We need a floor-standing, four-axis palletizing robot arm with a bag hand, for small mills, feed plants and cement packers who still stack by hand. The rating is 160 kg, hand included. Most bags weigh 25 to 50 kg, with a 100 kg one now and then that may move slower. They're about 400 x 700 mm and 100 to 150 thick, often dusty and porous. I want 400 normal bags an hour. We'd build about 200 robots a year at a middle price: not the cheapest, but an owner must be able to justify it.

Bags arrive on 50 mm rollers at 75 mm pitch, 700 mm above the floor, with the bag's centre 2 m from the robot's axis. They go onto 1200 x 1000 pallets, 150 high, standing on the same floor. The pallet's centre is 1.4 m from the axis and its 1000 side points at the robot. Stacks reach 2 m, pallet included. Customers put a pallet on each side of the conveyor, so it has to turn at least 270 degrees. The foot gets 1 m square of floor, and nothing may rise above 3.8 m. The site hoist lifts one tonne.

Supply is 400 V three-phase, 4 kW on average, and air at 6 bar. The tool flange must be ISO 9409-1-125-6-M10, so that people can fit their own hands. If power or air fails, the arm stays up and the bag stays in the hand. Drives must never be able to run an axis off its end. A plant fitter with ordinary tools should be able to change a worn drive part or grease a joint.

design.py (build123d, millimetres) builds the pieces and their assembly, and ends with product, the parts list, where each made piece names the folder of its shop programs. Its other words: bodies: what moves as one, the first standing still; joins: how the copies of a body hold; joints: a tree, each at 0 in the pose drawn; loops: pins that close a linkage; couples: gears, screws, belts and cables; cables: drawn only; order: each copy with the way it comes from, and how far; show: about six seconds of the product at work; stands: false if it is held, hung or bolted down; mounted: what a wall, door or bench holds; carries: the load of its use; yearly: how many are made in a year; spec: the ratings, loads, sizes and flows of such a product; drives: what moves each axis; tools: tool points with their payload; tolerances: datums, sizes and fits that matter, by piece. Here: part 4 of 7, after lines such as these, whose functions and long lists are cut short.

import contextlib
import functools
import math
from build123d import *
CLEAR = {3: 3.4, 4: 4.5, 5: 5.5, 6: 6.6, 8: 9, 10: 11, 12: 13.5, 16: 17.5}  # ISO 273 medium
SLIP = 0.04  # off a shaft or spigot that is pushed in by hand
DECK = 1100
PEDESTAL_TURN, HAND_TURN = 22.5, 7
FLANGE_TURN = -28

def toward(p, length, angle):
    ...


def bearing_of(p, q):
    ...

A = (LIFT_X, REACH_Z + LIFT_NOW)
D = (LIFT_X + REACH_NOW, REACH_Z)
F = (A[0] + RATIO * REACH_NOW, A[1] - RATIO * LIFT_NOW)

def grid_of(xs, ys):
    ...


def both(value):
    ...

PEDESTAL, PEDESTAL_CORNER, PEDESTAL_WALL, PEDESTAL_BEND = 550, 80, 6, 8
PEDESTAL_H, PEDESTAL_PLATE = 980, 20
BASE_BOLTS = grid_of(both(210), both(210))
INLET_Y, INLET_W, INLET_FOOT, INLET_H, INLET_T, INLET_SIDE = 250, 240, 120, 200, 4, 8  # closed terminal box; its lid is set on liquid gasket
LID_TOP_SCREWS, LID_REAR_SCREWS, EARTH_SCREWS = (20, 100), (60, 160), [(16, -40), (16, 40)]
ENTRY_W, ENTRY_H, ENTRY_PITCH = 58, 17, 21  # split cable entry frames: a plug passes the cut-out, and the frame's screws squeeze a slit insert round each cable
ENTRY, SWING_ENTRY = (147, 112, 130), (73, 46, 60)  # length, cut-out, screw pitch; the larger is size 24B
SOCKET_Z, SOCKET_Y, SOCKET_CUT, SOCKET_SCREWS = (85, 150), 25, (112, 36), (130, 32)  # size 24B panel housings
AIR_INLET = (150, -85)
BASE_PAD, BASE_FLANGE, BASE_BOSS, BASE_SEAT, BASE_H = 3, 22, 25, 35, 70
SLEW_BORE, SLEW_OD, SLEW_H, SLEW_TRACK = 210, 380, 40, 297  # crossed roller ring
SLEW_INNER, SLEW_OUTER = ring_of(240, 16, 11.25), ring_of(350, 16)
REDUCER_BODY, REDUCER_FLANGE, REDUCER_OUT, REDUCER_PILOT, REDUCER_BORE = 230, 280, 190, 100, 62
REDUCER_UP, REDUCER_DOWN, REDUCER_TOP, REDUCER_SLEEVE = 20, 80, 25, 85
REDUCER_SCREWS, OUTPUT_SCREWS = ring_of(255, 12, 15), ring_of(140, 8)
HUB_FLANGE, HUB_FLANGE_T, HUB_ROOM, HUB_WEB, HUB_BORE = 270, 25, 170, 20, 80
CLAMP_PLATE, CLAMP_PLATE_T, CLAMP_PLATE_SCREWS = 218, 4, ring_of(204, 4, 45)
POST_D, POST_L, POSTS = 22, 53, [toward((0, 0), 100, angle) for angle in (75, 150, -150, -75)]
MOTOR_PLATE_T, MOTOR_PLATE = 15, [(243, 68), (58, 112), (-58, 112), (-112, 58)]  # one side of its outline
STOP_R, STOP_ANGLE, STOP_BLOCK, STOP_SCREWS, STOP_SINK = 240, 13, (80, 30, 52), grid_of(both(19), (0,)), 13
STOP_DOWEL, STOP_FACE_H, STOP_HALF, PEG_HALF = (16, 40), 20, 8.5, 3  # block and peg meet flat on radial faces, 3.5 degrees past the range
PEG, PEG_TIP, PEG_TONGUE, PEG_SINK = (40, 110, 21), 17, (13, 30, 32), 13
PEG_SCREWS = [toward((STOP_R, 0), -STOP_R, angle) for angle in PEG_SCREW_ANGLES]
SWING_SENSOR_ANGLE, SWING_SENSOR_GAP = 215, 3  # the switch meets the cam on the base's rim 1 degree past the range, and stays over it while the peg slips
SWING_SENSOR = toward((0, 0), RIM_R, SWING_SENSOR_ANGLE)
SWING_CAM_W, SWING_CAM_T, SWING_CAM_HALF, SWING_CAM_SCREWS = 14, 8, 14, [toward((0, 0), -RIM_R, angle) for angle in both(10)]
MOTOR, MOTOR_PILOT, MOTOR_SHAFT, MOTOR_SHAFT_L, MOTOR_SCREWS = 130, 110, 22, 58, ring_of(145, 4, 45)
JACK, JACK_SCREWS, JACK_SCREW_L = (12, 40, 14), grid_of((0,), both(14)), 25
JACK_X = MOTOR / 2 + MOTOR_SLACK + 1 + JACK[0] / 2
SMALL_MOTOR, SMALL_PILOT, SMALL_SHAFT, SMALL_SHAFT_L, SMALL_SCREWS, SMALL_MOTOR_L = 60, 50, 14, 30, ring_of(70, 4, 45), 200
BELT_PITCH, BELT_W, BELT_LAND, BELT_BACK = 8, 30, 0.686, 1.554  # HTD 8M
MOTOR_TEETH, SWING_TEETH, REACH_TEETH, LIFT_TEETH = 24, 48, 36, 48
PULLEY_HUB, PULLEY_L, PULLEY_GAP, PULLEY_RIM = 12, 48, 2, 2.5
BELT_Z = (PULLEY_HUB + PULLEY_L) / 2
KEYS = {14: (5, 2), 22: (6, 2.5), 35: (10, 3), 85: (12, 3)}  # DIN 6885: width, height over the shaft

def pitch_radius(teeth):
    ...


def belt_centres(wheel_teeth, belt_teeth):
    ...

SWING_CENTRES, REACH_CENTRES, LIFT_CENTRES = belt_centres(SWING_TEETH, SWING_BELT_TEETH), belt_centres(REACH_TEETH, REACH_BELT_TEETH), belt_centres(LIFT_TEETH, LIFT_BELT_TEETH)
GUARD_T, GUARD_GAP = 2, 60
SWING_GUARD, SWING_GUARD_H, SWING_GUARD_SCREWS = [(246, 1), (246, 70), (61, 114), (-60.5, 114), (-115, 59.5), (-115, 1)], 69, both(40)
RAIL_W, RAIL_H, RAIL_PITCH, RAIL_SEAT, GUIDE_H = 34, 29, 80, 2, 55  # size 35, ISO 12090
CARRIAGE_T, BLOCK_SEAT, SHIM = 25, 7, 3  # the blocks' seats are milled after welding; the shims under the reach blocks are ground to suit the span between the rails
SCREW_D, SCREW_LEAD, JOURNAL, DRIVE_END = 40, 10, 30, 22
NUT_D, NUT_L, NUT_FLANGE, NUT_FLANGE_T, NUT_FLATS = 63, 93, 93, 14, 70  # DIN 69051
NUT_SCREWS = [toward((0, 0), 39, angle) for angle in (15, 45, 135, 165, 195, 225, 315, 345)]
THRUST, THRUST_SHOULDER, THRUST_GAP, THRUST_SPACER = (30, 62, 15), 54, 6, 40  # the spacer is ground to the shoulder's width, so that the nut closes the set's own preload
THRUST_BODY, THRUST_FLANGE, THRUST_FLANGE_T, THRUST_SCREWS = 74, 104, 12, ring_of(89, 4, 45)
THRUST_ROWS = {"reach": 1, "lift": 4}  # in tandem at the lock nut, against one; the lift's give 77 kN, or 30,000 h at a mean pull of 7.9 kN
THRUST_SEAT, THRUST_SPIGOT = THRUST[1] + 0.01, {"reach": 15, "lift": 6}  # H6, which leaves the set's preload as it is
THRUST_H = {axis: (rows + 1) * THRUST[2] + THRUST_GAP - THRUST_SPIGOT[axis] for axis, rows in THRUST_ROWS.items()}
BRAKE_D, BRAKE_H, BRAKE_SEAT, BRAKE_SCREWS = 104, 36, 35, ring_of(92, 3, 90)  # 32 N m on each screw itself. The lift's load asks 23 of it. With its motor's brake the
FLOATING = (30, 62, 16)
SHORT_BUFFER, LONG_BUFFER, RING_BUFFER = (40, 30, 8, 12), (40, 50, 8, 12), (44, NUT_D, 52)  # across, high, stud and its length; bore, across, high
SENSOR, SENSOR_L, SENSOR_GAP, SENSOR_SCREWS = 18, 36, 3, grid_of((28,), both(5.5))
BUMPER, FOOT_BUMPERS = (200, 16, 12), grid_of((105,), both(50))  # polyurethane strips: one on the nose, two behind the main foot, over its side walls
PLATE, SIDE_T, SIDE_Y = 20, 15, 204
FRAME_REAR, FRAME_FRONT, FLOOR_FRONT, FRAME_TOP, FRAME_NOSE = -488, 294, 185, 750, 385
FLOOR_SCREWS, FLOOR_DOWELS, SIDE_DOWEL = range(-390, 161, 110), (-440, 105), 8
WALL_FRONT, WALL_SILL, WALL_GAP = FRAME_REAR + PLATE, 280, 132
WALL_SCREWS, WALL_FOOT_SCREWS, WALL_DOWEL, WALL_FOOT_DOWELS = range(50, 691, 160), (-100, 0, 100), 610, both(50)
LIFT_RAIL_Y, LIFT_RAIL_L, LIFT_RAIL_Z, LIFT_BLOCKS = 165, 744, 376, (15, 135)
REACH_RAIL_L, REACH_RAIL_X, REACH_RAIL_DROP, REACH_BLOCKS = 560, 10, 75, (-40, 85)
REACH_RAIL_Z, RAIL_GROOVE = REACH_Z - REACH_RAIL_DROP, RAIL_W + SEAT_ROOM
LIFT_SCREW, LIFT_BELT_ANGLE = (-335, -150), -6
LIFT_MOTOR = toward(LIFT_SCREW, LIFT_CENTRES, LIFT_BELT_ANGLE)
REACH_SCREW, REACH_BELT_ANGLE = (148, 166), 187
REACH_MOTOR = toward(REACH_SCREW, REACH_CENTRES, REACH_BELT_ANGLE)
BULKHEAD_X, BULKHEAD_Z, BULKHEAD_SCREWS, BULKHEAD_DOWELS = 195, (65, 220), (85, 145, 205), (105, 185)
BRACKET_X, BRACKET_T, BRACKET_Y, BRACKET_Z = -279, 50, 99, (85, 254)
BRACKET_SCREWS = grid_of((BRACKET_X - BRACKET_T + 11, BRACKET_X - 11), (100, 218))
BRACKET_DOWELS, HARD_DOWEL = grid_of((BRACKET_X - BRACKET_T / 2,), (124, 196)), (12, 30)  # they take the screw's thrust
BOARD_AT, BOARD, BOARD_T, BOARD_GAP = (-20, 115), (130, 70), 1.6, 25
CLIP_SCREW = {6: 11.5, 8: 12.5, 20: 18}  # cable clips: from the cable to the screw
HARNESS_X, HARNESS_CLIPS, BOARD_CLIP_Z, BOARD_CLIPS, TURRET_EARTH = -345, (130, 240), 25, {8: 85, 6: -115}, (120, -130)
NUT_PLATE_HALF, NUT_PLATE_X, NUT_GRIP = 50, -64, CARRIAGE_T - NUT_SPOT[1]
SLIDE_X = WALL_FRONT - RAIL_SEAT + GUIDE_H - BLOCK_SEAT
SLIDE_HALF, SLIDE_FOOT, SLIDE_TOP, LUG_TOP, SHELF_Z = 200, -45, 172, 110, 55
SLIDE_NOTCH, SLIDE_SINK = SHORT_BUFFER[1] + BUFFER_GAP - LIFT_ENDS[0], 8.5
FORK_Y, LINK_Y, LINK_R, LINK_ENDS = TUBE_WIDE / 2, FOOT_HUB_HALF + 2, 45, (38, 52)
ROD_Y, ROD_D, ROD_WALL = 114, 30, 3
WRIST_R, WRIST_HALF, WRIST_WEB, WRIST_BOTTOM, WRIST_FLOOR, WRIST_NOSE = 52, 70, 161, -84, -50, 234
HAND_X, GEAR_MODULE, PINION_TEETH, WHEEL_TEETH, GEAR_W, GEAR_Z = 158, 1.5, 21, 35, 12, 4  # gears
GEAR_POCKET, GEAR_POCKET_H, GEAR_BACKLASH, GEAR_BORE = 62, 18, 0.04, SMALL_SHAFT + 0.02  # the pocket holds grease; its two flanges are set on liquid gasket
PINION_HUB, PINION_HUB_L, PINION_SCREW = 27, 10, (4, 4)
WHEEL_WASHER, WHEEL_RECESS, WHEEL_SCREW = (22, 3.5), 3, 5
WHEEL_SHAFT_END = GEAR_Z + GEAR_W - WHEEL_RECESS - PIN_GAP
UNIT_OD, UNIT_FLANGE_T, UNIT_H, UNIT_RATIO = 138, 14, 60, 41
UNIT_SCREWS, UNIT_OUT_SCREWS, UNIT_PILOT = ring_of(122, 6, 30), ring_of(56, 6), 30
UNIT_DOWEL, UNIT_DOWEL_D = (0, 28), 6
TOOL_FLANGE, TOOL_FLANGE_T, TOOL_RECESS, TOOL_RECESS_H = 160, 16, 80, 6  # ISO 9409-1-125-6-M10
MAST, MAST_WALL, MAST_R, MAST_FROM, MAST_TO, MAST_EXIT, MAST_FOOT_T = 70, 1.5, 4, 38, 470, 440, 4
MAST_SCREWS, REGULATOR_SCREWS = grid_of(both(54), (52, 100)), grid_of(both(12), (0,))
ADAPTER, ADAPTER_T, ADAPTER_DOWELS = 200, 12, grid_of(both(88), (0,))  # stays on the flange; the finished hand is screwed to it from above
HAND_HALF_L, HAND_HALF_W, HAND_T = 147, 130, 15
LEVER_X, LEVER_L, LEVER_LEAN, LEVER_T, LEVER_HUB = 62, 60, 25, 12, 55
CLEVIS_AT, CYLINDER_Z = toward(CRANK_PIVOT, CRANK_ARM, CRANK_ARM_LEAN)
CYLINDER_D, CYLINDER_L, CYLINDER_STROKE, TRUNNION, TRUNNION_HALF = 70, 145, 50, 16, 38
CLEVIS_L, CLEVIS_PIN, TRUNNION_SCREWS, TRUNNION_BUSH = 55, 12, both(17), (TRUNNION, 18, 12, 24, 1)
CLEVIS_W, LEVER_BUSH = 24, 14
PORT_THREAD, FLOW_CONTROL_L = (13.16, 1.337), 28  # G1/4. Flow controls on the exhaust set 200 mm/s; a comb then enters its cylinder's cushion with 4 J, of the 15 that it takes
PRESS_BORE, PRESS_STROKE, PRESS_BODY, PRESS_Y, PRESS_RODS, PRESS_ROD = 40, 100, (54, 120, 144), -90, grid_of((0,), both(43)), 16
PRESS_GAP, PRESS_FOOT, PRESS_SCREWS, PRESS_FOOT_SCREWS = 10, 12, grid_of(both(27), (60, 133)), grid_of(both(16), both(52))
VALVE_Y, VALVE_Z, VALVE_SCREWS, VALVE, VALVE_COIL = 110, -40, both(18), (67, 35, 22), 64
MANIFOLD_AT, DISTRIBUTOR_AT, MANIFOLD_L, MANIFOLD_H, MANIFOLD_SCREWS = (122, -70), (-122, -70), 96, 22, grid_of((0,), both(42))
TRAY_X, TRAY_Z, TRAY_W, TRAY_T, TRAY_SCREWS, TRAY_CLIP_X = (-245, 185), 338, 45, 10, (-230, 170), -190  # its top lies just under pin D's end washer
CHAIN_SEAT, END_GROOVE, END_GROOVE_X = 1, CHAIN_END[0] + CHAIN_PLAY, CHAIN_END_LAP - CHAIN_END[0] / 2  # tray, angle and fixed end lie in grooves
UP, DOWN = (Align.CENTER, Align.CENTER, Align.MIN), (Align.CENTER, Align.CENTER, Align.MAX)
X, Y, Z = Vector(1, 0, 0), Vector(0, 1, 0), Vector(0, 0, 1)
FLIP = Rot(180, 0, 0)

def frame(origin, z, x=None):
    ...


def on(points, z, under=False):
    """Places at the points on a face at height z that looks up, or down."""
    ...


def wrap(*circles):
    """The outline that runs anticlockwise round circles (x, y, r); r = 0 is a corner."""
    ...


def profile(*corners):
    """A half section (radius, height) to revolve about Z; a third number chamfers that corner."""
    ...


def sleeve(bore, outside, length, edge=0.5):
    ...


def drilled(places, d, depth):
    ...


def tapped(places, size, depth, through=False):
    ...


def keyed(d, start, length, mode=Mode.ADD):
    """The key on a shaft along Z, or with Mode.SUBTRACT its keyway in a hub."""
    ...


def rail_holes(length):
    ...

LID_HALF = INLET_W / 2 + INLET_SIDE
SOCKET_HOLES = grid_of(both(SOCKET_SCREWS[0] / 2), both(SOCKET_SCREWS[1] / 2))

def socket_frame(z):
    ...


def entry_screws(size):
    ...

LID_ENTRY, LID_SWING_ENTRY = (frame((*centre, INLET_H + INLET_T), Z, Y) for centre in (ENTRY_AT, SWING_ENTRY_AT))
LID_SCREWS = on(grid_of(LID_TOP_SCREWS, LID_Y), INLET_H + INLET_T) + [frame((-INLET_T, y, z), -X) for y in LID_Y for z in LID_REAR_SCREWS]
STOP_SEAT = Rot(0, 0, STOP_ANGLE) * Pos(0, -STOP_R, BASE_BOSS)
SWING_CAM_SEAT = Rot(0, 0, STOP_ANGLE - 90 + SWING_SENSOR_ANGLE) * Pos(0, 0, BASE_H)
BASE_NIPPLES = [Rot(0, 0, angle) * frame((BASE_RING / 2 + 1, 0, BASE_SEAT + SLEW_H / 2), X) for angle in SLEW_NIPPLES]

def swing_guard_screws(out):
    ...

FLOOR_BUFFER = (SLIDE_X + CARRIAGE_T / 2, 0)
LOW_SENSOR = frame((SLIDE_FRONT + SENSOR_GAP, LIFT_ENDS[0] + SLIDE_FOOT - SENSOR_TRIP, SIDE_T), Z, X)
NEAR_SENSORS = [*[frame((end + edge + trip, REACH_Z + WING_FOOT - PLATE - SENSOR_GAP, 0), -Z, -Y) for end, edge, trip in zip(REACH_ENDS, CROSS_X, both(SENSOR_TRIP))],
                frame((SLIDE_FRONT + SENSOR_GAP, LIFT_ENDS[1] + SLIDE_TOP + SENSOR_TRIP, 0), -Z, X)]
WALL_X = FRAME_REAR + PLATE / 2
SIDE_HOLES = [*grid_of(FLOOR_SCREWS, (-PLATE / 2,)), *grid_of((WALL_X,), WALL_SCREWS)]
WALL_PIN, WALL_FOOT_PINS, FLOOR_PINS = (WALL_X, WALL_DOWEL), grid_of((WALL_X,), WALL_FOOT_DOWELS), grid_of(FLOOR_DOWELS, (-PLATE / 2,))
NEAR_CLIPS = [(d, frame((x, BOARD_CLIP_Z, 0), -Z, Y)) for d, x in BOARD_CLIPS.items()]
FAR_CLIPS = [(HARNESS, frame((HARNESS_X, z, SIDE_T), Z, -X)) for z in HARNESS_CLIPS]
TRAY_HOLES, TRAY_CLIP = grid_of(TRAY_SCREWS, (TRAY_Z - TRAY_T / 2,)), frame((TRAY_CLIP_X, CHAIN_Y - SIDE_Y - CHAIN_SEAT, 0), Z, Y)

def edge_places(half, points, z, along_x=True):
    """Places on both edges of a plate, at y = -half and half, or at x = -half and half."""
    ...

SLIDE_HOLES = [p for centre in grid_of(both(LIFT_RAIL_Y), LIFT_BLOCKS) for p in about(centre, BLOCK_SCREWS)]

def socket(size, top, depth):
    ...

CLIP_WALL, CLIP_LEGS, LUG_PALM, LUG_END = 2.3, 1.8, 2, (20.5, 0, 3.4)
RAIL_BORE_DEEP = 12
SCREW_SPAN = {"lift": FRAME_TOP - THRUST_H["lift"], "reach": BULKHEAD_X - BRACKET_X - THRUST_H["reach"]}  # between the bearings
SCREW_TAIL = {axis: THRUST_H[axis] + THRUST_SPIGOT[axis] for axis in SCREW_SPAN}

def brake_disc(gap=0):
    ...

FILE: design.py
def make_screw_brake():
    with BuildPart() as brake:
        Cylinder(BRAKE_D / 2, BRAKE_H, align=DOWN)
        revolve(brake_disc(0.2), mode=Mode.SUBTRACT)
        drilled([Pos()], SCREW_D + 3, BRAKE_H)
        drilled(on(BRAKE_SCREWS, 0), CLEAR[5], BRAKE_H)
    return brake.part


def make_screw_brake_disc():
    with BuildPart() as disc:
        revolve(brake_disc())
        drilled([Pos()], BRAKE_SEAT + 0.02, BRAKE_H)
        keyed(BRAKE_SEAT, -BRAKE_H, BRAKE_H, Mode.SUBTRACT)
    return disc.part


def make_ball_nut():
    with BuildPart() as nut:
        revolve(profile((SCREW_D / 2, -NUT_FLANGE_T), (NUT_FLANGE / 2, -NUT_FLANGE_T, 0.5), (NUT_FLANGE / 2, 0), (NUT_D / 2 - 0.01, 0), (NUT_D / 2 - 0.01, NUT_L - NUT_FLANGE_T, 1), (SCREW_D / 2, NUT_L - NUT_FLANGE_T)))
        Box(2 * NUT_FLANGE, NUT_FLATS, 2 * NUT_L, mode=Mode.INTERSECT)
        drilled(on(NUT_SCREWS, 0), CLEAR[8], NUT_FLANGE_T)
    return nut.part


MOTOR_FLANGE_T, SMALL_FLANGE_T = 14, 8


def rotor_section(side, length, shaft, out, gap=0):
    drum = 0.23 * side + 10 * gap
    return profile((0, -0.9 * length - 10 * gap), (shaft / 2 + gap, -0.9 * length - 10 * gap), (shaft / 2 + gap, -0.6 * length - gap), (drum, -0.6 * length - gap), (drum, gap - 0.15 * length),
                   (shaft / 2 + gap, gap - 0.15 * length), (shaft / 2 + gap, out, 1), (0, out))


def servo_case(side, length, pilot, shaft, screws, size, flange):
    """Flange, stator, brake and encoder cap, one behind the other."""
    with BuildPart() as case:
        with BuildSketch():
            RectangleRounded(side, side, side / 16)
        extrude(amount=-flange)
        for start, end, wide in ((0, 0.64, side - 1), (0.64, 0.65, side - 4), (0.65, 0.86, side - 1), (0.86, 1, 0.85 * side)):
            with BuildSketch(Plane.XY.offset(-start * length)) as section:
                Rectangle(wide, wide)
                chamfer(section.vertices(), 0.28 * wide)
            extrude(amount=(start - end) * length)
        Cylinder(pilot / 2 - 0.01, 3, align=UP)
        revolve(rotor_section(side, length, shaft, 10, 0.05), mode=Mode.SUBTRACT)
        drilled(on(screws, 0), CLEAR[size], flange)
    return case.part


def motor_plugs(length):
    """Where the power and the encoder cable leave their angled plugs, toward -z."""
    return (MOTOR / 2 + 17, -15, -0.5 * length - 50), (MOTOR / 2 + 17, 15, -0.72 * length - 40)


def make_motor(length):
    with BuildPart() as motor:
        add(servo_case(MOTOR, length, MOTOR_PILOT, MOTOR_SHAFT, MOTOR_SCREWS, 8, MOTOR_FLANGE_T))
        for (x, y, z), d, long in zip(motor_plugs(length), (26, 20), (50, 40)):
            with Locations((x, y, z)):
                Cylinder(d / 2, long, align=UP)
            with Locations((MOTOR / 2 - 1, y, z + long)):
                Box(x - MOTOR / 2 + 1, d - 4, d, align=(Align.MIN, Align.CENTER, Align.MAX))
    return motor.part


def make_rotor(length):
    with BuildPart() as rotor:
        revolve(rotor_section(MOTOR, length, MOTOR_SHAFT, MOTOR_SHAFT_L))
        keyed(MOTOR_SHAFT, 15, MOTOR_SHAFT_L - 18)
    return rotor.part


SMALL_PLUGS, SMALL_PLUG_H = grid_of((0,), both(10)), 16


def make_hand_motor():
    with BuildPart() as motor:
        add(servo_case(SMALL_MOTOR, SMALL_MOTOR_L, SMALL_PILOT, SMALL_SHAFT, SMALL_SCREWS, 5, SMALL_FLANGE_T))
        with Locations(*on(SMALL_PLUGS, -SMALL_MOTOR_L)):
            Cylinder(8, SMALL_PLUG_H, align=DOWN)
    return motor.part


def make_hand_rotor():
    with BuildPart() as rotor:
        revolve(rotor_section(SMALL_MOTOR, SMALL_MOTOR_L, SMALL_SHAFT, SMALL_SHAFT_L))
        keyed(SMALL_SHAFT, SMALL_SHAFT_L - GEAR_W - PINION_HUB_L, 20)
    return rotor.part


PULLEY_HUB_WALL = 13


def make_pulley(teeth, bore):
    crest, hub, rim = pitch_radius(teeth) - BELT_LAND - 0.03, bore / 2 + PULLEY_HUB_WALL, pitch_radius(teeth) + PULLEY_RIM
    with BuildPart() as pulley:
        with BuildSketch(Plane.XY.offset(PULLEY_HUB)):
            Circle(crest)
            with PolarLocations(crest - 0.45, teeth):
                Circle(2.9, mode=Mode.SUBTRACT)
        extrude(amount=PULLEY_L - PULLEY_HUB)
        Cylinder(hub, PULLEY_HUB, align=UP)
        with Locations((0, 0, PULLEY_HUB), (0, 0, PULLEY_L - 2)):
            Cylinder(rim, 2, align=UP)
        drilled([Pos(0, 0, PULLEY_L)], bore + 0.02, PULLEY_L)
        keyed(bore, 0, PULLEY_L, Mode.SUBTRACT)
        tapped([frame((hub, 0, PULLEY_HUB / 2), X)], 6, PULLEY_HUB_WALL, through=True)
    return pulley.part


def belt_run(teeth, centres):
    """The lean of a belt's straight runs, in radians, and their length; the motor's pulley stands at x = centres."""
    lean = math.asin((pitch_radius(teeth) - pitch_radius(MOTOR_TEETH)) / centres)
    return lean, centres * math.cos(lean)


def make_belt(teeth, belt_teeth):
    centres, big, small = belt_centres(teeth, belt_teeth), pitch_radius(teeth), pitch_radius(MOTOR_TEETH)
    lean, run = belt_run(teeth, centres)
    bend = small * (math.pi - 2 * lean)

    def inside(s, depth):
        """The point s along the loop, clockwise from the wheel's top, and so deep under the pitch line."""
        if s < run:
            return toward(toward((0, 0), big - depth, 90 - math.degrees(lean)), s, -math.degrees(lean))
        if s < run + bend:
            return toward((centres, 0), small - depth, 90 - math.degrees(lean + (s - run) / small))
        if s < 2 * run + bend:
            return toward(toward((centres, 0), small - depth, math.degrees(lean) - 90), run + bend - s, math.degrees(lean))
        return toward((0, 0), big - depth, math.degrees(lean - (s - 2 * run - bend) / big) - 90)

    tooth = [[inside((k + 0.5) * BELT_PITCH + u, BELT_LAND + depth) for u, depth in ((-2.7, 0), (0, 3.1), (2.7, 0))] for k in range(belt_teeth)]
    with BuildPart() as belt:
        extrude(wrap((0, 0, big + BELT_BACK), (centres, 0, small + BELT_BACK)), amount=BELT_W / 2, both=True)
        with BuildSketch():
            with BuildLine():
                for this, following in zip(tooth, tooth[1:] + tooth[:1]):
                    ThreePointArc(*this)
                    Line(this[2], following[0])
            make_face()
        extrude(amount=BELT_W, both=True, mode=Mode.SUBTRACT)
    return belt.part


MOTOR_PLATE_Z = -REDUCER_DOWN - GUARD_T - POST_L - MOTOR_PLATE_T
SWING_PULLEY_Z = MOTOR_PLATE_Z + MOTOR_PLATE_T + PULLEY_GAP
REDUCER_TUBE = REDUCER_BORE + 6


def make_reducer_case():
    body, flange, out, bore = (REDUCER_BODY - SLIP) / 2, REDUCER_FLANGE / 2, REDUCER_OUT / 2 + 0.05, REDUCER_SLEEVE / 2 + 0.05
    with BuildPart() as case:
        revolve(profile((bore, -REDUCER_DOWN), (body, -REDUCER_DOWN, 2), (body, -PLATE), (flange, -PLATE, 1), (flange, 0, 1), (body, 0), (body, REDUCER_UP, 1), (out, REDUCER_UP),
                        (out, -20.5), (75.5, -20.5), (75.5, -55.05), (bore, -55.05)))
        drilled(on(REDUCER_SCREWS, 0), CLEAR[10], PLATE)
        tapped(on(POSTS, -REDUCER_DOWN, under=True), 10, 24, through=True)
    return case.part


def make_reducer_output():
    with BuildPart() as output:
        revolve(profile((REDUCER_BORE / 2, MOTOR_PLATE_Z, 1), (REDUCER_TUBE / 2, MOTOR_PLATE_Z, 1), (REDUCER_TUBE / 2, -20), (REDUCER_OUT / 2, -20), (REDUCER_OUT / 2, REDUCER_TOP, 1),
                        (REDUCER_PILOT / 2, REDUCER_TOP, 0.5), (REDUCER_PILOT / 2, REDUCER_TOP - 5), (REDUCER_BORE / 2, REDUCER_TOP - 5, 2)))
        tapped(on(OUTPUT_SCREWS, REDUCER_TOP), 12, 24, through=True)
    return output.part

def make_reducer_input():
    bore = REDUCER_TUBE / 2 + 0.5
    with BuildPart() as shaft:
        revolve(profile((bore, SWING_PULLEY_Z), (REDUCER_SLEEVE / 2, SWING_PULLEY_Z, 1), (REDUCER_SLEEVE / 2, -55), (75, -55), (75, -21), (bore, -21)))
        keyed(REDUCER_SLEEVE, SWING_PULLEY_Z + 2, PULLEY_L - 6)
        drilled([Pos(0, 0, 0)], 2 * bore, -SWING_PULLEY_Z)
    return shaft.part


UNIT_BODY, UNIT_OUT = 104, 80


def make_hand_reducer_housing():
    spigot, out = (GEAR_POCKET - SLIP) / 2, UNIT_OUT / 2 + 0.05
    with BuildPart() as housing:
        revolve(profile((10.05, 3), (10.05, -9.95), (out, -9.95), (out, 2 - UNIT_H), (UNIT_BODY / 2, 2 - UNIT_H, 1), (UNIT_BODY / 2, -UNIT_FLANGE_T), (UNIT_OD / 2, -UNIT_FLANGE_T, 1),
                        (UNIT_OD / 2, 0, 0.5), (spigot, 0), (spigot, 3, 0.5)))
        drilled(on(UNIT_SCREWS, 0), CLEAR[8], UNIT_FLANGE_T)
    return housing.part


def make_hand_reducer_output():
    with BuildPart() as output:
        revolve(profile((0, 5 - UNIT_H), (UNIT_PILOT / 2, 5 - UNIT_H), (UNIT_PILOT / 2, -UNIT_H, 0.5), (UNIT_OUT / 2, -UNIT_H, 0.5), (UNIT_OUT / 2, -10.5), (UNIT_OUT / 2 - 2, -10.5), (UNIT_OUT / 2 - 2, -40), (0, -40)))
        tapped(on(UNIT_OUT_SCREWS, -UNIT_H, under=True), 8, 13, through=True)
        drilled(on([UNIT_DOWEL], -UNIT_H, under=True), UNIT_DOWEL_D, 9)
    return output.part


def make_hand_reducer_input():
    with BuildPart() as shaft:
        revolve(profile((0, -26), (UNIT_OUT / 2 - 2.5, -26), (UNIT_OUT / 2 - 2.5, -10), (10, -10), (10, GEAR_Z), (SMALL_SHAFT / 2, GEAR_Z), (SMALL_SHAFT / 2, WHEEL_SHAFT_END, 0.5), (0, WHEEL_SHAFT_END)))
        keyed(SMALL_SHAFT, GEAR_Z, 8)
        tapped([Pos(0, 0, WHEEL_SHAFT_END)], WHEEL_SCREW, WHEEL_SHAFT_END)
    return shaft.part


def make_buffer(d, high, stud, stud_l):
    with BuildPart() as buffer:
        revolve(profile((0, -stud_l), (stud / 2, -stud_l, 0.5), (stud / 2, 0), (d / 2, 0), (d / 2, high, 2), (0, high)))
    return buffer.part


def make_bumper():
    with BuildPart() as strip:
        Box(*BUMPER, align=UP)
        fillet(strip.edges().filter_by(Axis.X).group_by(Axis.Z)[-1], 3)
    return strip.part


def make_ring_buffer():
    with BuildPart() as buffer:
        revolve(sleeve(*RING_BUFFER, 1))
    return buffer.part


# ================================================================ bought: air and electrics
CYLINDER_NOSE, REED, REED_AT = 15, (6, 7, 26), (0, CYLINDER_D / 2 + 1, -46)
CYLINDER_PORTS = [(0, -CYLINDER_D / 2 - 2, z) for z in (CYLINDER_NOSE - 11, CYLINDER_NOSE - CYLINDER_L + 11)]


def make_cylinder_barrel():
    r, rear = CYLINDER_D / 2, CYLINDER_NOSE - CYLINDER_L
    with BuildPart() as barrel:
        with Locations(Rot(0, 90, 0)):
            Cylinder(12, 2 * (TRUNNION_HALF - TRUNNION_BUSH[4]) - 0.2)
            Cylinder(TRUNNION / 2 - 0.025, 2 * (TRUNNION_HALF + HAND_T))
        revolve(profile((0, rear), (r, rear, 2), (r, rear + 22), (r - 1.5, rear + 22), (r - 1.5, -15), (r, -15), (r, CYLINDER_NOSE, 2), (16, CYLINDER_NOSE), (16, CYLINDER_NOSE + 8, 1), (0, CYLINDER_NOSE + 8)))
        with Locations(*[frame(port, Y) for port in CYLINDER_PORTS]):
            Cylinder(9.5, 6, align=UP)
        drilled([frame(port, -Y) for port in CYLINDER_PORTS], PORT_THREAD[0], 10)
        with Locations(REED_AT):
            Box(*REED, align=UP)
        drilled([Pos(0, 0, -15)], 63, CYLINDER_STROKE + 30)
        drilled([Pos(0, 0, CYLINDER_NOSE + 8)], 20.06, CYLINDER_NOSE + 24)
    return barrel.part


def make_cylinder_rod():
    start = CLEVIS_AT + 12 - CLEVIS_L
    with BuildPart() as rod:
        revolve(profile((0, -45), (31.47, -45), (31.47, -15), (10, -15), (10, start), (0, start)))
        add(socket(24, start, 8))
        with BuildSketch(Plane.YZ):
            add(wrap((-12, start, 0), (12, start, 0), (0, CLEVIS_AT, 12)))
            with Locations((0, CLEVIS_AT)):
                Circle(CLEVIS_PIN / 2, mode=Mode.SUBTRACT)
        extrude(amount=CLEVIS_W / 2, both=True)
        with Locations((0, 0, start + 10)):
            Box(LEVER_T + 0.4, 30, CLEVIS_L, align=UP, mode=Mode.SUBTRACT)
    return rod.part


def make_flow_control():
    with BuildPart() as control:
        revolve(profile((0, -8), (PORT_THREAD[0] / 2, -8, 0.6), (PORT_THREAD[0] / 2, 0), (7, 0), (7, FLOW_CONTROL_L, 1), (0, FLOW_CONTROL_L)))
        add(socket(17, 6, 6))
        with Locations(frame((0, 0, FLOW_CONTROL_L / 2), X)):
            Cylinder(3, 18, align=UP)
            Cylinder(5, 11, align=UP)
    return control.part


PRESS_PORTS = [(12, PRESS_BODY[1] / 2 + 10, z) for z in (PRESS_BODY[2] - 16, 10)]  # down, up
PRESS_PISTON = PRESS_STROKE + 14, PRESS_STROKE + 34


def make_press_cylinder():
    with BuildPart() as body:
        Box(*PRESS_BODY, align=UP)
        with Locations(*[frame(port, Y) for port in PRESS_PORTS]):
            Cylinder(6, 10, align=DOWN)
        drilled(on(PRESS_RODS, PRESS_BODY[2]), PRESS_ROD + 0.06, PRESS_BODY[2])
        drilled([Pos(0, 0, PRESS_PISTON[1])], PRESS_BORE, PRESS_PISTON[1] - PRESS_PISTON[0] + PRESS_STROKE)
        drilled([FLIP], PRESS_ROD + 0.06, PRESS_STROKE)
        drilled([frame((PRESS_BODY[0] / 2, y, z), X) for y, z in PRESS_SCREWS], CLEAR[6], PRESS_BODY[0])
    return body.part


def make_press_slide():
    with BuildPart() as slide:
        with Locations((0, 0, -PRESS_GAP)):
            Box(PRESS_BODY[0] - 8, PRESS_BODY[1] - 2, PRESS_FOOT, align=DOWN)
        with Locations(*on(PRESS_RODS, -PRESS_GAP)):
            Cylinder(PRESS_ROD / 2, PRESS_GAP + PRESS_BODY[2] + 30, align=UP)
        revolve(profile((0, -PRESS_GAP), (PRESS_ROD / 2, -PRESS_GAP), (PRESS_ROD / 2, PRESS_PISTON[0]), *grid_of((PRESS_BORE / 2 - 0.03,), PRESS_PISTON), (0, PRESS_PISTON[1])))
        tapped(on(PRESS_FOOT_SCREWS, -PRESS_GAP), 6, PRESS_FOOT, through=True)
    return slide.part


VALVE_PORTS = [(0, VALVE[1] / 2 + 7, 13), *[(x, -VALVE[1] / 2 - 7, z) for z in (6.5, 19.5) for x in both(11)]]  # supply; both outlets, twice
VALVE_PLUG_H, VALVE_PLUG_BODY, VALVE_PLUG_SCREW = 42, 30, 11.2


def make_valve():
    with BuildPart() as valve:
        Box(*VALVE, align=UP)
        Box(2 * VALVE_COIL + 41, 18, VALVE[2] - 4, align=UP)
        with Locations(*grid_of(both(VALVE_COIL), (0,))):
            Box(29, 29, VALVE[2], align=UP)
        with Locations(*[frame(port, Y if port[1] > 0 else -Y) for port in VALVE_PORTS]):
            Cylinder(6, 8, align=DOWN)
        drilled(on(grid_of(VALVE_SCREWS, (0,)), VALVE[2]), CLEAR[4], VALVE[2])
        tapped(on(grid_of(both(VALVE_COIL), (VALVE_PLUG_SCREW,)), VALVE[2]), 3, 8, through=True)
    return valve.part


def make_valve_plug():
    with BuildPart() as plug:
        Box(22, 29, VALVE_PLUG_BODY, align=UP)
        fillet(plug.edges().filter_by(Axis.Z), 3)
        Cylinder(8, VALVE_PLUG_H, align=UP)
        drilled(on([(0, VALVE_PLUG_SCREW)], VALVE_PLUG_BODY), CLEAR[3], VALVE_PLUG_BODY)
    return plug.part


MANIFOLD_PORTS, DISTRIBUTOR_PORTS, MANIFOLD_PORT_H = grid_of((0,), (-30, 3)), grid_of(both(8), range(-30, 31, 15)), 10
PRESSURE_PORT, PRESSURE_SWITCH_H, CHECK_PORT, CHECK_VALVE_H = (0, 24), 34, (0, -13), 26
TRUNK_SOCKET = (0, -MANIFOLD_L / 2 - 14, MANIFOLD_H / 2)


def make_manifold(wide, ports, threads=()):
    """A block with ports or sockets on top."""
    with BuildPart() as block:
        Box(wide, MANIFOLD_L, MANIFOLD_H, align=UP)
        fillet(block.edges().filter_by(Axis.Z), 2)
        with Locations(*on(ports, MANIFOLD_H)):
            Cylinder(6, MANIFOLD_PORT_H, align=UP)
        drilled(on(MANIFOLD_SCREWS, MANIFOLD_H), CLEAR[4], MANIFOLD_H)
        for p in threads:
            drilled(on([p], MANIFOLD_H), 10, 12)
    return block.part


def make_distributor():
    with BuildPart() as box:
        add(make_manifold(36, DISTRIBUTOR_PORTS))
        with Locations(frame(TRUNK_SOCKET, Y)):
            Cylinder(7.5, 14, align=UP)
    return box.part


def make_check_valve():
    with BuildPart() as valve:
        revolve(profile((0, -8), (5, -8, 0.5), (5, 0), (6.5, 0), (6.5, CHECK_VALVE_H, 1), (0, CHECK_VALVE_H)))
        add(socket(14, 14, 14))
    return valve.part


def make_pressure_switch():
    with BuildPart() as switch:
        revolve(profile((0, -8), (5, -8, 0.5), (5, 0), (9, 0), (9, PRESSURE_SWITCH_H, 2), (0, PRESSURE_SWITCH_H)))
        add(socket(19, 8, 8))
    return switch.part


SWING_SWITCH_L = 60


def make_swing_switch():
    with BuildPart() as switch:
        revolve(profile((0, 0), (6, 0, 0.5), (6, SWING_SWITCH_L, 0.5), (0, SWING_SWITCH_L)))
    return switch.part


def make_entry_frame(size, lines):
    """Two halves and their slit inserts, as screwed shut."""
    with BuildPart() as clamp:
        with BuildSketch():
            RectangleRounded(size[0], ENTRY_W, 4)
        extrude(amount=ENTRY_H)
        drilled(on(entry_screws(size), ENTRY_H), CLEAR[5], ENTRY_H)
        for centre, d in lines.values():
            drilled(on([centre], ENTRY_H), d, ENTRY_H)
    return clamp.part


REGULATOR_OUT, REGULATOR_INLET, REGULATOR_OUTLET = 23, (0, -12, 30), (-28, -38, 23)


def make_regulator():
    """On its bracket: y is up, z away from the mast."""
    with BuildPart() as regulator:
        with BuildSketch():
            with Locations((0, -20)):
                RectangleRounded(36, 56, 4)
            with Locations(*REGULATOR_SCREWS):
                Circle(CLEAR[4] / 2, mode=Mode.SUBTRACT)
        extrude(amount=3)
        with Locations(frame((0, -24, REGULATOR_OUT), Y)):
            Cylinder(21, 30, align=DOWN)
            Cylinder(14, 52, align=DOWN)
        fillet(regulator.edges().filter_by(GeomType.CIRCLE).group_by(Axis.Y)[0], 6)
        with Locations(frame(REGULATOR_INLET, Y), frame(REGULATOR_OUTLET, -X)):
            Cylinder(7, 14, align=DOWN)
    return regulator.part


def make_overtravel_switch():
    with BuildPart() as switch:
        Box(SENSOR_L, SENSOR, SENSOR, align=(Align.MIN, Align.CENTER, Align.MIN))
        chamfer(switch.edges().group_by(Axis.X)[0], 1)
        drilled(on(SENSOR_SCREWS, SENSOR), CLEAR[3], SENSOR)
    return switch.part


def make_photo_eye():
    with BuildPart() as eye:
        revolve(profile((0, -26), (6, -26, 0.5), (6, 4), (0, 4)))
        add(socket(17, 4, 4))
        with Locations((0, 0, 11)):
            Box(30, 14, 14)
    return eye.part


def make_panel_connector(columns, rows, pin):
    with BuildPart() as connector:
        with BuildSketch():
            RectangleRounded(140, 43, 4)
        extrude(amount=4)
        with BuildSketch():
            RectangleRounded(118, 41, 5)
        extrude(amount=29)
        with BuildSketch(Plane.XY.offset(29)):
            RectangleRounded(106, 35, 3)
        extrude(amount=-16, mode=Mode.SUBTRACT)
        with Locations((0, 0, 13)):
            with GridLocations(84 / columns, 26 / rows, columns, rows):
                Cylinder(pin / 2, 11, align=UP)
        Box(SOCKET_CUT[0] - 2, SOCKET_CUT[1] - 2, 18, align=DOWN)
        drilled(on(SOCKET_HOLES, 4), CLEAR[4], 4)
    return connector.part


def make_air_inlet():
    with BuildPart() as inlet:
        add(socket(22, 8, 8))
        revolve(profile((0, -22), (8, -22, 1), (8, 8), (9, 8), (9, 14), (15, 14, 2), (15, 38, 2), (6, 38), (6, 48), (4.5, 50), (6, 52), (5, 60), (0, 60)))
        drilled([Pos(0, 0, 60)], 6, 82)
    return inlet.part


def make_mast_plug():
    with BuildPart() as plug:
        with BuildSketch():
            RectangleRounded(MAST, MAST, MAST_R)
        extrude(amount=5)
        chamfer(plug.edges().group_by(Axis.Z)[-1], 2)
        with BuildSketch():
            RectangleRounded(MAST - 2 * MAST_WALL + 0.1, MAST - 2 * MAST_WALL + 0.1, MAST_R - MAST_WALL)
            RectangleRounded(MAST - 10, MAST - 10, 2, mode=Mode.SUBTRACT)
        extrude(amount=-14)
    return plug.part


def make_grommet():
    with BuildPart() as grommet:
        revolve(profile((9, -MAST_WALL - 2), (14, -MAST_WALL - 2, 1), (14, -MAST_WALL), (12, -MAST_WALL), (12, 0), (15, 0), (15, 2, 1), (9, 2)))
    return grommet.part


def cable_tie(*circles):
    """A tie drawn tight round circles (x, y, r)."""
    with BuildPart() as tie:
        extrude(wrap(*[(x, y, r + 1.3) for x, y, r in circles]), amount=2.4, both=True)
        with Locations((circles[-1][0], circles[-1][1] + circles[-1][2] + 2.5)):
            Box(7, 5, 7)
        extrude(wrap(*circles), amount=4, both=True, mode=Mode.SUBTRACT)
    return tie.part


def make_rod_tie():
    return cable_tie((-24, 0, 10.5), (0, 0, ROD_D / 2))


def make_mast_tie():
    corner = MAST / 2 - 4
    return cable_tie((-corner, -corner, 4), (corner, -corner, 4), (MAST / 2 + 7, 0, 12), (corner, corner, 4), (-corner, corner, 4))


# ================================================================ assembly: where each copy sits, what carries it, and how it gets there
PLACES, BODIES, JOINS, ORDER, OPEN_GROUPS, SCREWS = {}, {"base": []}, [], [], [], {}
SCREW_KINDS = {"Screw": ("ISO4762", "zinc steel"), "Countersunk screw": ("ISO10642", "zinc steel"), "Button screw": ("ISO7380", "zinc steel"), "Cover screw": ("ISO7380", "#f3eedb paint"),
               "Thread lock screw": ("ISO4762", "zinc steel"), "Thread lock countersunk screw": ("ISO10642", "zinc steel")}


def xyz(v):
    return [round(c, 4) + 0 for c in v]


def turned(at, way):
    return (at * Pos(way)).position - at.position


def point(at, x=0, y=0, z=0):
    return xyz((at * Pos(x, y, z)).position)


def step(**words):
    (OPEN_GROUPS[-1] if OPEN_GROUPS else ORDER).append(words)


def place(piece, body, at):
    PLACES.setdefault(piece, []).append(at)
    BODIES.setdefault(body, []).append(f"{piece}-{len(PLACES[piece])}")
    return BODIES[body][-1]


def fit(piece, body, spots, way=Z, travel=60, path=None, in_place=None, **joins):
    """Puts a copy at each spot, coming from way in its own axes; joins: kind=[copies]."""
    names, by_way = [], {}
    for at in spots if isinstance(spots, list) else [spots]:
        names.append(place(piece, body, at))
        by_way.setdefault(tuple(xyz(turned(at, way))), []).append(names[-1])
        JOINS.extend([names[-1], other, kind] for kind, others in joins.items() for other in others)
    for source, put in by_way.items():
        step(put=put, **({"in_place": in_place} if in_place else {"path": [xyz(move) for move in path]} if path else {"from": list(source), "travel": travel}))
    return names


def fit_unit(parts, way, travel=60):
    """Puts the parts (piece, body, spot) of one bought unit together."""
    names = [place(*part) for part in parts]
    step(put=names, **{"from": xyz(way), "travel": travel})
    return names


@contextlib.contextmanager
def group(name, way, travel):
    """What is built on the bench, and then brought in from way."""
    OPEN_GROUPS.append([])
    yield
    ORDER.append({"group": name, "steps": OPEN_GROUPS.pop()})
    step(put=["@" + name], **{"from": xyz(way), "travel": travel})


def screws(d, length, body, spots, kind="Screw", path=None):
    name = f"{kind} M{d}x{length}"
    standard, finish = SCREW_KINDS[kind]
    SCREWS[name] = {"bought": f"{standard} M{d}x{length}", "finish": finish}
    return fit(name, body, spots, travel=length + 3, path=path)


def among(at, spots):
    return [at * spot for spot in spots]


def bearing(name, at, outer, inner, way=Z, press=()):
    rings = fit_unit([(name + " outer ring", outer, at), (name + " inner ring", inner, at)], turned(at, way))
    JOINS.extend([rings[0], other, "press"] for other in press)
    return rings


PEDESTAL_AT = Rot(0, 0, PEDESTAL_TURN)
BASE_AT = PEDESTAL_AT * Pos(0, 0, PEDESTAL_H)
TURRET_AT = Pos(0, 0, DECK)
FLANGE_AT = Pos(F[0] + HAND_X, 0, DECK + F[1] + WRIST_BOTTOM - UNIT_H - TOOL_FLANGE_T) * Rot(0, 0, FLANGE_TURN)
HAND_AT = FLANGE_AT * Pos(0, 0, -ADAPTER_T) * Rot(0, 0, HAND_TURN - FLANGE_TURN)
HALF_TURN = Rot(0, 0, 180)


def side(p=(0, 0), y=0, angle=0):
    """The frame of a plate that stands in the arm's plane at p, with z toward the near side."""
    return TURRET_AT * Pos(p[0], y, p[1]) * Rot(90, 0, 0) * Rot(0, 0, angle)


def across(x, y=0, z=0):
    """The frame of a plate that stands across the turret, with z forward."""
    return TURRET_AT * frame((x, y, z), X, Y)


# ---------------------------------------------------------------- belt drives
def belt_phases(teeth, centres):
    """How far the wheel and the motor's pulley are turned to mesh with the belt."""
    lean, run = belt_run(teeth, centres)
    top = 90 - math.degrees(lean)
    return Rot(0, 0, top + 180 / teeth), Rot(0, 0, top + math.degrees(((run - BELT_PITCH / 2) % BELT_PITCH) / pitch_radius(MOTOR_TEETH)))


SWING_PHASE, REACH_PHASE, LIFT_PHASE = belt_phases(SWING_TEETH, SWING_CENTRES), belt_phases(REACH_TEETH, REACH_CENTRES), belt_phases(LIFT_TEETH, LIFT_CENTRES)


def fit_belt(piece, body, at):
    # an endless belt goes over the flanges with its motor at the inner end of the slots, and the jack screw tightens it: wound
    # The leads that pass the swing belt unclip from the connectors by modules, and come out of the split clamps with their plugs on
    return fit(piece, body, at, in_place="wound")[0]


def fit_pulley(piece, body, at, bore, way=Z, clear=15):
    pulley = fit(piece, body, at, way)
    fit("Set screw", body, at * frame((bore / 2 + KEYS[bore][1] + 8, 0, PULLEY_HUB / 2), X), travel=clear)
    return pulley[0]


def fit_motor(rotor, body, case_at, shaft_at, thickness, inward=1):
    """A large motor behind its plate, with its jack beside it and its pulley in front: gives case, rotor and pulley."""
    jack_at = case_at * frame((inward * JACK_X, 0, 0), -Z, inward * X)
    fit("Belt jack", body, jack_at)
    screws(6, 25, body, among(jack_at, on(JACK_SCREWS, JACK[2])))
    motor = fit_unit([("Large motor", body, case_at), ("Large motor rotor", rotor, shaft_at)], turned(case_at, -Z), 70)
    fit("Jack screw", body, jack_at * frame((MOTOR / 2 + JACK_SCREW_L - JACK_X, 0, JACK[2] / 2), X), travel=JACK_SCREW_L)
    fit("Washer M8", body, among(case_at, on(MOTOR_SCREWS, thickness)), travel=10)
    screws(8, thickness + 30, body, among(case_at, on(MOTOR_SCREWS, thickness + 1.6)))
    fit("Stop nut M8", body, [case_at * Pos(*p, -MOTOR_FLANGE_T) * Rot(0, 0, bearing_of((0, 0), p) + 90) * FLIP for p in MOTOR_SCREWS], travel=20)
    return *motor, fit_pulley("Motor pulley", rotor, shaft_at * Pos(0, 0, thickness + PULLEY_GAP), MOTOR_SHAFT)


def fit_lug(body, at, path=None):
    """An earth wire's end, on a spot that is masked from the paint."""
    fit("Earth lug", body, at, travel=20, path=path)
    screws(6, 12, body, at * Pos(0, 0, LUG_PALM), "Button screw", path)


def fit_clips(plate_at, clips):
    for d, at in clips:
        fit(f"Cable clip {d}", "turret", plate_at * at, travel=30)
        screws(5, 10, "turret", plate_at * at * Pos(CLIP_SCREW[d], 0, CLIP_LEGS))


# ---------------------------------------------------------------- pedestal, base and swing drive
floor_plate = fit("Floor plate", "base", PEDESTAL_AT)
INLET_AT = PEDESTAL_AT * Pos(0, INLET_Y - INLET_FOOT, PEDESTAL_PLATE) * Rot(0, 0, 90)
box_floor = fit("Connector bracket", "base", INLET_AT, weld=floor_plate)
fit("Box side", "base", [INLET_AT * frame((0, y, 0), -Y, X) for y in (-INLET_W / 2, LID_HALF)], Y, 220, weld=floor_plate + box_floor)
walls = [fit("Pedestal wall", "base", PEDESTAL_AT * Rot(0, 0, 90 * k) * frame((0, -PEDESTAL / 2, PEDESTAL_PLATE), Y, X), -Y, 1000, weld=floor_plate)[0] for k in range(4)]
JOINS += [[a, b, "weld"] for a, b in zip(walls, walls[1:] + walls[:1])]
fit("Pedestal top", "base", BASE_AT * Pos(0, 0, -PEDESTAL_PLATE), weld=walls)
PEDESTAL_LUGS, FROM_WINDOW = among(INLET_AT, on(EARTH_SCREWS, INLET_T)), turned(INLET_AT, -PEDESTAL * X)
for lug_at in PEDESTAL_LUGS:
    fit_lug("base", lug_at, [100 * Z, FROM_WINDOW])
for piece_name, socket_z in zip(("Power connector", "Signal connector"), SOCKET_Z):
    fit(piece_name, "base", INLET_AT * socket_frame(socket_z))
    screws(4, 8, "base", among(INLET_AT * socket_frame(socket_z), on(SOCKET_HOLES, 4)))
AIR_INLET_AT = INLET_AT * frame((INLET_FOOT, AIR_INLET[1], AIR_INLET[0]), X)
fit("Air inlet", "base", AIR_INLET_AT)
fit("Lock nut M16", "base", AIR_INLET_AT * Pos(0, 0, -INLET_T) * FLIP, travel=PEDESTAL)
fit("Box lid", "base", INLET_AT, path=[50 * Z, FROM_WINDOW])
for seat in among(INLET_AT, LID_SCREWS):
    screws(4, 12, "base", seat, path=[turned(seat, 50 * Z), FROM_WINDOW])
for piece_name, entry_at, size in (("Cable clamp", INLET_AT * LID_ENTRY, ENTRY), ("Swing cable clamp", INLET_AT * LID_SWING_ENTRY, SWING_ENTRY)):
    fit(piece_name, "base", entry_at, path=[50 * Z, FROM_WINDOW])
    screws(5, 25, "base", among(entry_at, on(entry_screws(size), ENTRY_H)), path=[50 * Z, FROM_WINDOW])

SWING_MOTOR_AT = BASE_AT * Pos(SWING_CENTRES, 0, MOTOR_PLATE_Z)
with group("swing drive", Z, 500):
    base = fit("Base", "base", BASE_AT)
    fit("Grease nipple", "base", among(BASE_AT, BASE_NIPPLES), travel=20)
    fit("Hard dowel 16x40", "base", BASE_AT * STOP_SEAT * Pos(0, 0, -STOP_DOWEL[1] / 2), travel=30, press=base)
    fit("Swing cam", "base", BASE_AT * SWING_CAM_SEAT)
    screws(5, 20, "base", among(BASE_AT * SWING_CAM_SEAT, on(SWING_CAM_SCREWS, SWING_CAM_T)), "Countersunk screw")
    reducer = fit_unit([("Swing reducer case", "base", BASE_AT), ("Swing reducer output", "turret", BASE_AT), ("Swing reducer input", "swing input", BASE_AT * SWING_PHASE[0])], -Z)
    screws(10, 40, "base", among(BASE_AT, on(REDUCER_SCREWS, -PLATE, under=True)))
    fit("Swing guard lid", "base", BASE_AT * Pos(0, 0, -REDUCER_DOWN - GUARD_T), -Z, 90)
    swing_pulley = fit_pulley("Swing pulley", "swing input", BASE_AT * Pos(0, 0, SWING_PULLEY_Z) * SWING_PHASE[0], REDUCER_SLEEVE, -Z)
    fit("Motor post", "base", among(BASE_AT, on(POSTS, MOTOR_PLATE_Z + MOTOR_PLATE_T)), -Z)
    with group("swing motor", -Z, 90):
        fit("Swing motor plate", "base", BASE_AT * Pos(0, 0, MOTOR_PLATE_Z))
        swing_motor = fit_motor("swing rotor", "base", SWING_MOTOR_AT * HALF_TURN, SWING_MOTOR_AT * SWING_PHASE[1], MOTOR_PLATE_T)
    swing_belt = fit_belt("Swing belt", "base", BASE_AT * Pos(0, 0, SWING_PULLEY_Z + BELT_Z))
    screws(10, 90, "base", among(BASE_AT, on(POSTS, MOTOR_PLATE_Z, under=True)))
    fit("Swing guard", "base", [BASE_AT * frame((0, 0, MOTOR_PLATE_Z + SWING_GUARD_H / 2), way * Y, X) for way in both(1)], travel=130)
    screws(6, 12, "base", among(BASE_AT * Pos(0, 0, MOTOR_PLATE_Z), swing_guard_screws(GUARD_T)), "Button screw")
screws(16, 45, "base", among(BASE_AT, on(BASE_BOLTS, BASE_BOSS)))
fit("Stop block", "base", BASE_AT * STOP_SEAT)
screws(12, 60, "base", among(BASE_AT * STOP_SEAT, on(STOP_SCREWS, STOP_BLOCK[2] - STOP_SINK)))
bearing("Slewing ring", BASE_AT * Pos(0, 0, BASE_SEAT), "base", "turret")
screws(12, 45, "base", among(BASE_AT, on(SLEW_OUTER, BASE_SEAT + SLEW_H - 13)))
fit("Swing hub", "turret", BASE_AT * Pos(0, 0, REDUCER_TOP), travel=80)
screws(12, 40, "turret", among(BASE_AT, on(OUTPUT_SCREWS, REDUCER_TOP + HUB_WEB)))

# ---------------------------------------------------------------- turret frame and slides
FLOOR_AT, WALL_AT = TURRET_AT * Pos(0, 0, -PLATE), across(FRAME_REAR)
NEAR_AT, FAR_AT = side(y=-SIDE_Y), side(y=SIDE_Y + SIDE_T)
SIDE_FACES = [(NEAR_AT, SIDE_T, False), (FAR_AT, 0, True)]  # each plate's frame and its outer face
LIFT_DRIVE_AT = TURRET_AT * Pos(*LIFT_SCREW, FRAME_TOP) * Rot(0, 0, LIFT_BELT_ANGLE)
REACH_DRIVE_AT = across(BULKHEAD_X, *REACH_SCREW) * Rot(0, 0, REACH_BELT_ANGLE)
LIFT_MOTOR_AT, REACH_MOTOR_AT = TURRET_AT * Pos(*LIFT_MOTOR, FRAME_TOP) * HALF_TURN, across(BULKHEAD_X, *REACH_MOTOR) * HALF_TURN
LIFT_SCREW_AT, REACH_SCREW_AT = LIFT_DRIVE_AT * Pos(0, 0, -SCREW_SPAN["lift"]) * LIFT_PHASE[0], REACH_DRIVE_AT * Pos(0, 0, -SCREW_SPAN["reach"]) * REACH_PHASE[0]
LIFT_HOUSING_AT, REACH_HOUSING_AT = TURRET_AT * Pos(*LIFT_SCREW), across(BRACKET_X, *REACH_SCREW)
LIFT_NUT_AT, REACH_NUT_AT = TURRET_AT * frame((*LIFT_SCREW, A[1] + SHELF_Z), Z, Y), across(D[0] + NUT_PLATE_X, *REACH_SCREW)
SWING_SWITCH_AT = Pos(*SWING_SENSOR, PEDESTAL_H + BASE_H + SWING_CAM_T + SWING_SENSOR_GAP)

LOW_SWITCH_AT, NEAR_SWITCHES = FAR_AT * LOW_SENSOR, among(NEAR_AT, NEAR_SENSORS)


def outside(points):
    return [at * spot for at, z, under in SIDE_FACES for spot in on(points, z, under)]


def fit_thrust_end(axis, piece, at):
    """The screw's fixed end: angular contact bearings in their housing, the spacer between their inner rings, and the lock nut."""
    shoulder = THRUST_H[axis] - THRUST[2] - THRUST_GAP
    with group(axis + " thrust housing", turned(at, -Z), SCREW_TAIL[axis] + 30):
        fit(piece, "turret", at)
        bearing("Thrust bearing", at * Pos(0, 0, shoulder + THRUST_GAP), "turret", axis + " screw")
        fit("Thrust spacer", axis + " screw", at * Pos(0, 0, shoulder), -Z, 70)
        for row in range(THRUST_ROWS[axis]):
            bearing("Thrust bearing", at * Pos(0, 0, shoulder - row * THRUST[2]) * FLIP, "turret", axis + " screw")
    fit("Shaft nut", axis + " screw", at * Pos(0, 0, -THRUST_SPIGOT[axis]) * FLIP, travel=30)


def fit_brake(axis, at, disc_at):
    fit_unit([("Screw brake", "turret", at), ("Screw brake disc", axis + " screw", disc_at)], turned(at, -Z), 400)
    screws(5, 45, "turret", among(at, on(BRAKE_SCREWS, -BRAKE_H, under=True)))


def fit_dowels(spots, plates):
    """Driven in flush once the screws are in, and held by those plates; a thread in each lets it be pulled."""
    for at, plate in zip(spots, plates):
        fit("Pull dowel 8x30", "turret", at * Pos(0, 0, -30), travel=35, press=plate)


def fit_driven_end(axis, at, screw, phase):
    """The screw's floating end, its pulley and the belt."""
    bearing("Floating bearing", at, "turret", axis + " screw")
    fit("Circlip", axis + " screw", at * Pos(0, 0, FLOATING[2]), snap=[screw])
    pulley = fit_pulley(axis.title() + " pulley", axis + " screw", at * Pos(0, 0, PLATE + PULLEY_GAP) * phase, DRIVE_END, clear=220)
    return pulley, fit_belt(axis.title() + " belt", "turret", at * Pos(0, 0, PLATE + PULLEY_GAP + BELT_Z))


def fit_guard(piece, at, seats):
    """On two standoffs, which stand at the seats."""
    fit("Long standoff", "turret", seats)
    fit(piece, "turret", at, -Z, 100)
    screws(6, 12, "turret", [seat * Pos(0, 0, GUARD_GAP + GUARD_T) for seat in seats], "Button screw")


def fit_switch(at, body="turret"):
    fit("Overtravel switch", body, at)
    screws(3, 25, body, among(at, on(SENSOR_SCREWS, SENSOR)))


def fit_rail(piece, at, length, screw):
    fit(piece, "turret", at)
    screws(8, screw, "turret", among(at, on(grid_of(rail_holes(length), (0,)), RAIL_H - RAIL_BORE_DEEP)))


with group("turret floor", Z, 100):
    turret_floor = fit("Turret floor", "turret", FLOOR_AT)
    fit("Stop peg", "turret", FLOOR_AT * Pos(-STOP_R, 0, 0), -Z)
    fit("Stop strap", "turret", TURRET_AT * Pos(-STOP_R, 0, 0))
    screws(10, 40, "turret", among(FLOOR_AT * Pos(-STOP_R, 0, 0), on(PEG_SCREWS, PEG_SINK - PEG[2], under=True)))
    fit("Swing switch", "turret", SWING_SWITCH_AT)
    fit("Eye nut", "turret", among(FLOOR_AT, on([SWING_SENSOR], PLATE) + on([SWING_SENSOR], 0, under=True)), travel=30)
    fit("Dowel 8x30", "turret", [at * Pos(0, 0, -SIDE_T) for at in among(FLOOR_AT, edge_places(SIDE_Y, FLOOR_DOWELS, PLATE / 2))], travel=20, press=turret_floor)
screws(12, 70, "turret", among(TURRET_AT, on(SLEW_INNER, 0)))
TURRET_LUG = TURRET_AT * Pos(*TURRET_EARTH) * Rot(0, 0, bearing_of(TURRET_EARTH, (0, 0)))
fit_lug("turret", TURRET_LUG)
fit("Short buffer", "turret", TURRET_AT * Pos(*FLOOR_BUFFER))
with group("cable clamp", Z, 60):
    fit("Clamp plate", "turret", TURRET_AT)
    fit("Cable clamp", "turret", TURRET_AT * Pos(0, 0, -ENTRY_H), -Z)
    screws(5, 25, "turret", among(TURRET_AT, on(entry_screws(ENTRY), -ENTRY_H, under=True)))
screws(6, 16, "turret", among(TURRET_AT, on(CLAMP_PLATE_SCREWS, CLAMP_PLATE_T)))

with group("lift screw", Z, 60):
    lift_screw = fit_unit([("Lift screw", "lift screw", LIFT_SCREW_AT), ("Lift nut", "lift carriage", LIFT_NUT_AT)], Z)
    fit_thrust_end("lift", "Lift thrust housing", LIFT_HOUSING_AT)
for seat in among(LIFT_HOUSING_AT, on(THRUST_SCREWS, THRUST_FLANGE_T)):
    screws(8, 30, "turret", seat, path=[70 * Z, math.copysign(400, seat.position.X - LIFT_SCREW[0]) * X])

SLIDE_AT = across(SLIDE_X, 0, A[1])
with group("lift column", Z, 850):
    rear_wall = fit("Rear wall", "turret", WALL_AT)
    for rail_y in both(LIFT_RAIL_Y):
        rail_at = TURRET_AT * frame((WALL_FRONT - RAIL_SEAT, rail_y, LIFT_RAIL_Z), X, Z)
        fit_rail("Lift rail", rail_at, LIFT_RAIL_L, 35)
        for block_z in LIFT_BLOCKS:
            fit("Lift guide block", "lift carriage", rail_at * Pos(A[1] + block_z - LIFT_RAIL_Z, 0, 0), X, 550)
    with group("lift carriage", X, 60):
        slide_plate = fit("Slide plate", "lift carriage", SLIDE_AT)
        near_lug = fit("Lift lug", "lift carriage", side(A, -LINK_Y), X, weld=slide_plate)
        fit("Far lift lug", "lift carriage", side(A, LINK_Y + PLATE), X, weld=slide_plate)
        fit("Nut shelf", "lift carriage", TURRET_AT * frame((*LIFT_SCREW, A[1] + SHELF_Z + NUT_GRIP), -Z, Y), Y, 130, weld=slide_plate + near_lug)
    screws(8, 20, "lift carriage", among(SLIDE_AT, on(SLIDE_HOLES, CARRIAGE_T - SLIDE_SINK)))
screws(10, 40, "turret", among(FLOOR_AT, on(grid_of((WALL_X,), WALL_FOOT_SCREWS), 0, under=True)))
fit_dowels(among(FLOOR_AT, on(WALL_FOOT_PINS, 0, under=True)), [rear_wall] * 2)
screws(8, 35, "lift carriage", among(LIFT_NUT_AT, on(NUT_SCREWS, -NUT_FLANGE_T, under=True)))
fit("Ring buffer", "lift carriage", LIFT_NUT_AT * Pos(0, 0, NUT_L - NUT_FLANGE_T), travel=500, glue=lift_screw[1:])

REACH_RAILS = [TURRET_AT * frame((REACH_RAIL_X, way * (SIDE_Y + RAIL_SEAT), REACH_RAIL_Z), -way * Y, X) for way in both(1)]
BOARD_FRAME = NEAR_AT * Pos(*BOARD_AT, SIDE_T) * Rot(0, 180, 0)
TRAY_AT = TURRET_AT * Pos(0, SIDE_Y + CHAIN_SEAT, TRAY_Z)
with group("near side", -Y, 60):
    near_plate = fit("Near side plate", "turret", NEAR_AT)
    fit_rail("Reach rail", REACH_RAILS[0], REACH_RAIL_L, 30)
    for switch_at in NEAR_SWITCHES:
        fit_switch(switch_at)
    fit_clips(NEAR_AT, NEAR_CLIPS)
with group("far side", Y, 60):
    far_plate = fit("Far side plate", "turret", FAR_AT)
    fit("Hard dowel 12x30", "turret", among(FAR_AT, on(BRACKET_DOWELS, 0)), travel=30, press=far_plate)
    fit("Screw bracket", "turret", across(BRACKET_X - BRACKET_T), -X)
    screws(12, 35, "turret", among(FAR_AT, on(BRACKET_SCREWS, 0, under=True)))
    fit_rail("Reach rail", REACH_RAILS[1], REACH_RAIL_L, 30)
    fit_switch(LOW_SWITCH_AT)
    fit_clips(FAR_AT, FAR_CLIPS)
    fit("Chain tray", "turret", TRAY_AT, -Y)
    screws(5, 25, "turret", among(FAR_AT, on(TRAY_HOLES, 0, under=True)))
screws(10, 35, "turret", outside(SIDE_HOLES))
fit_dowels(outside([WALL_PIN]), [near_plate, far_plate])
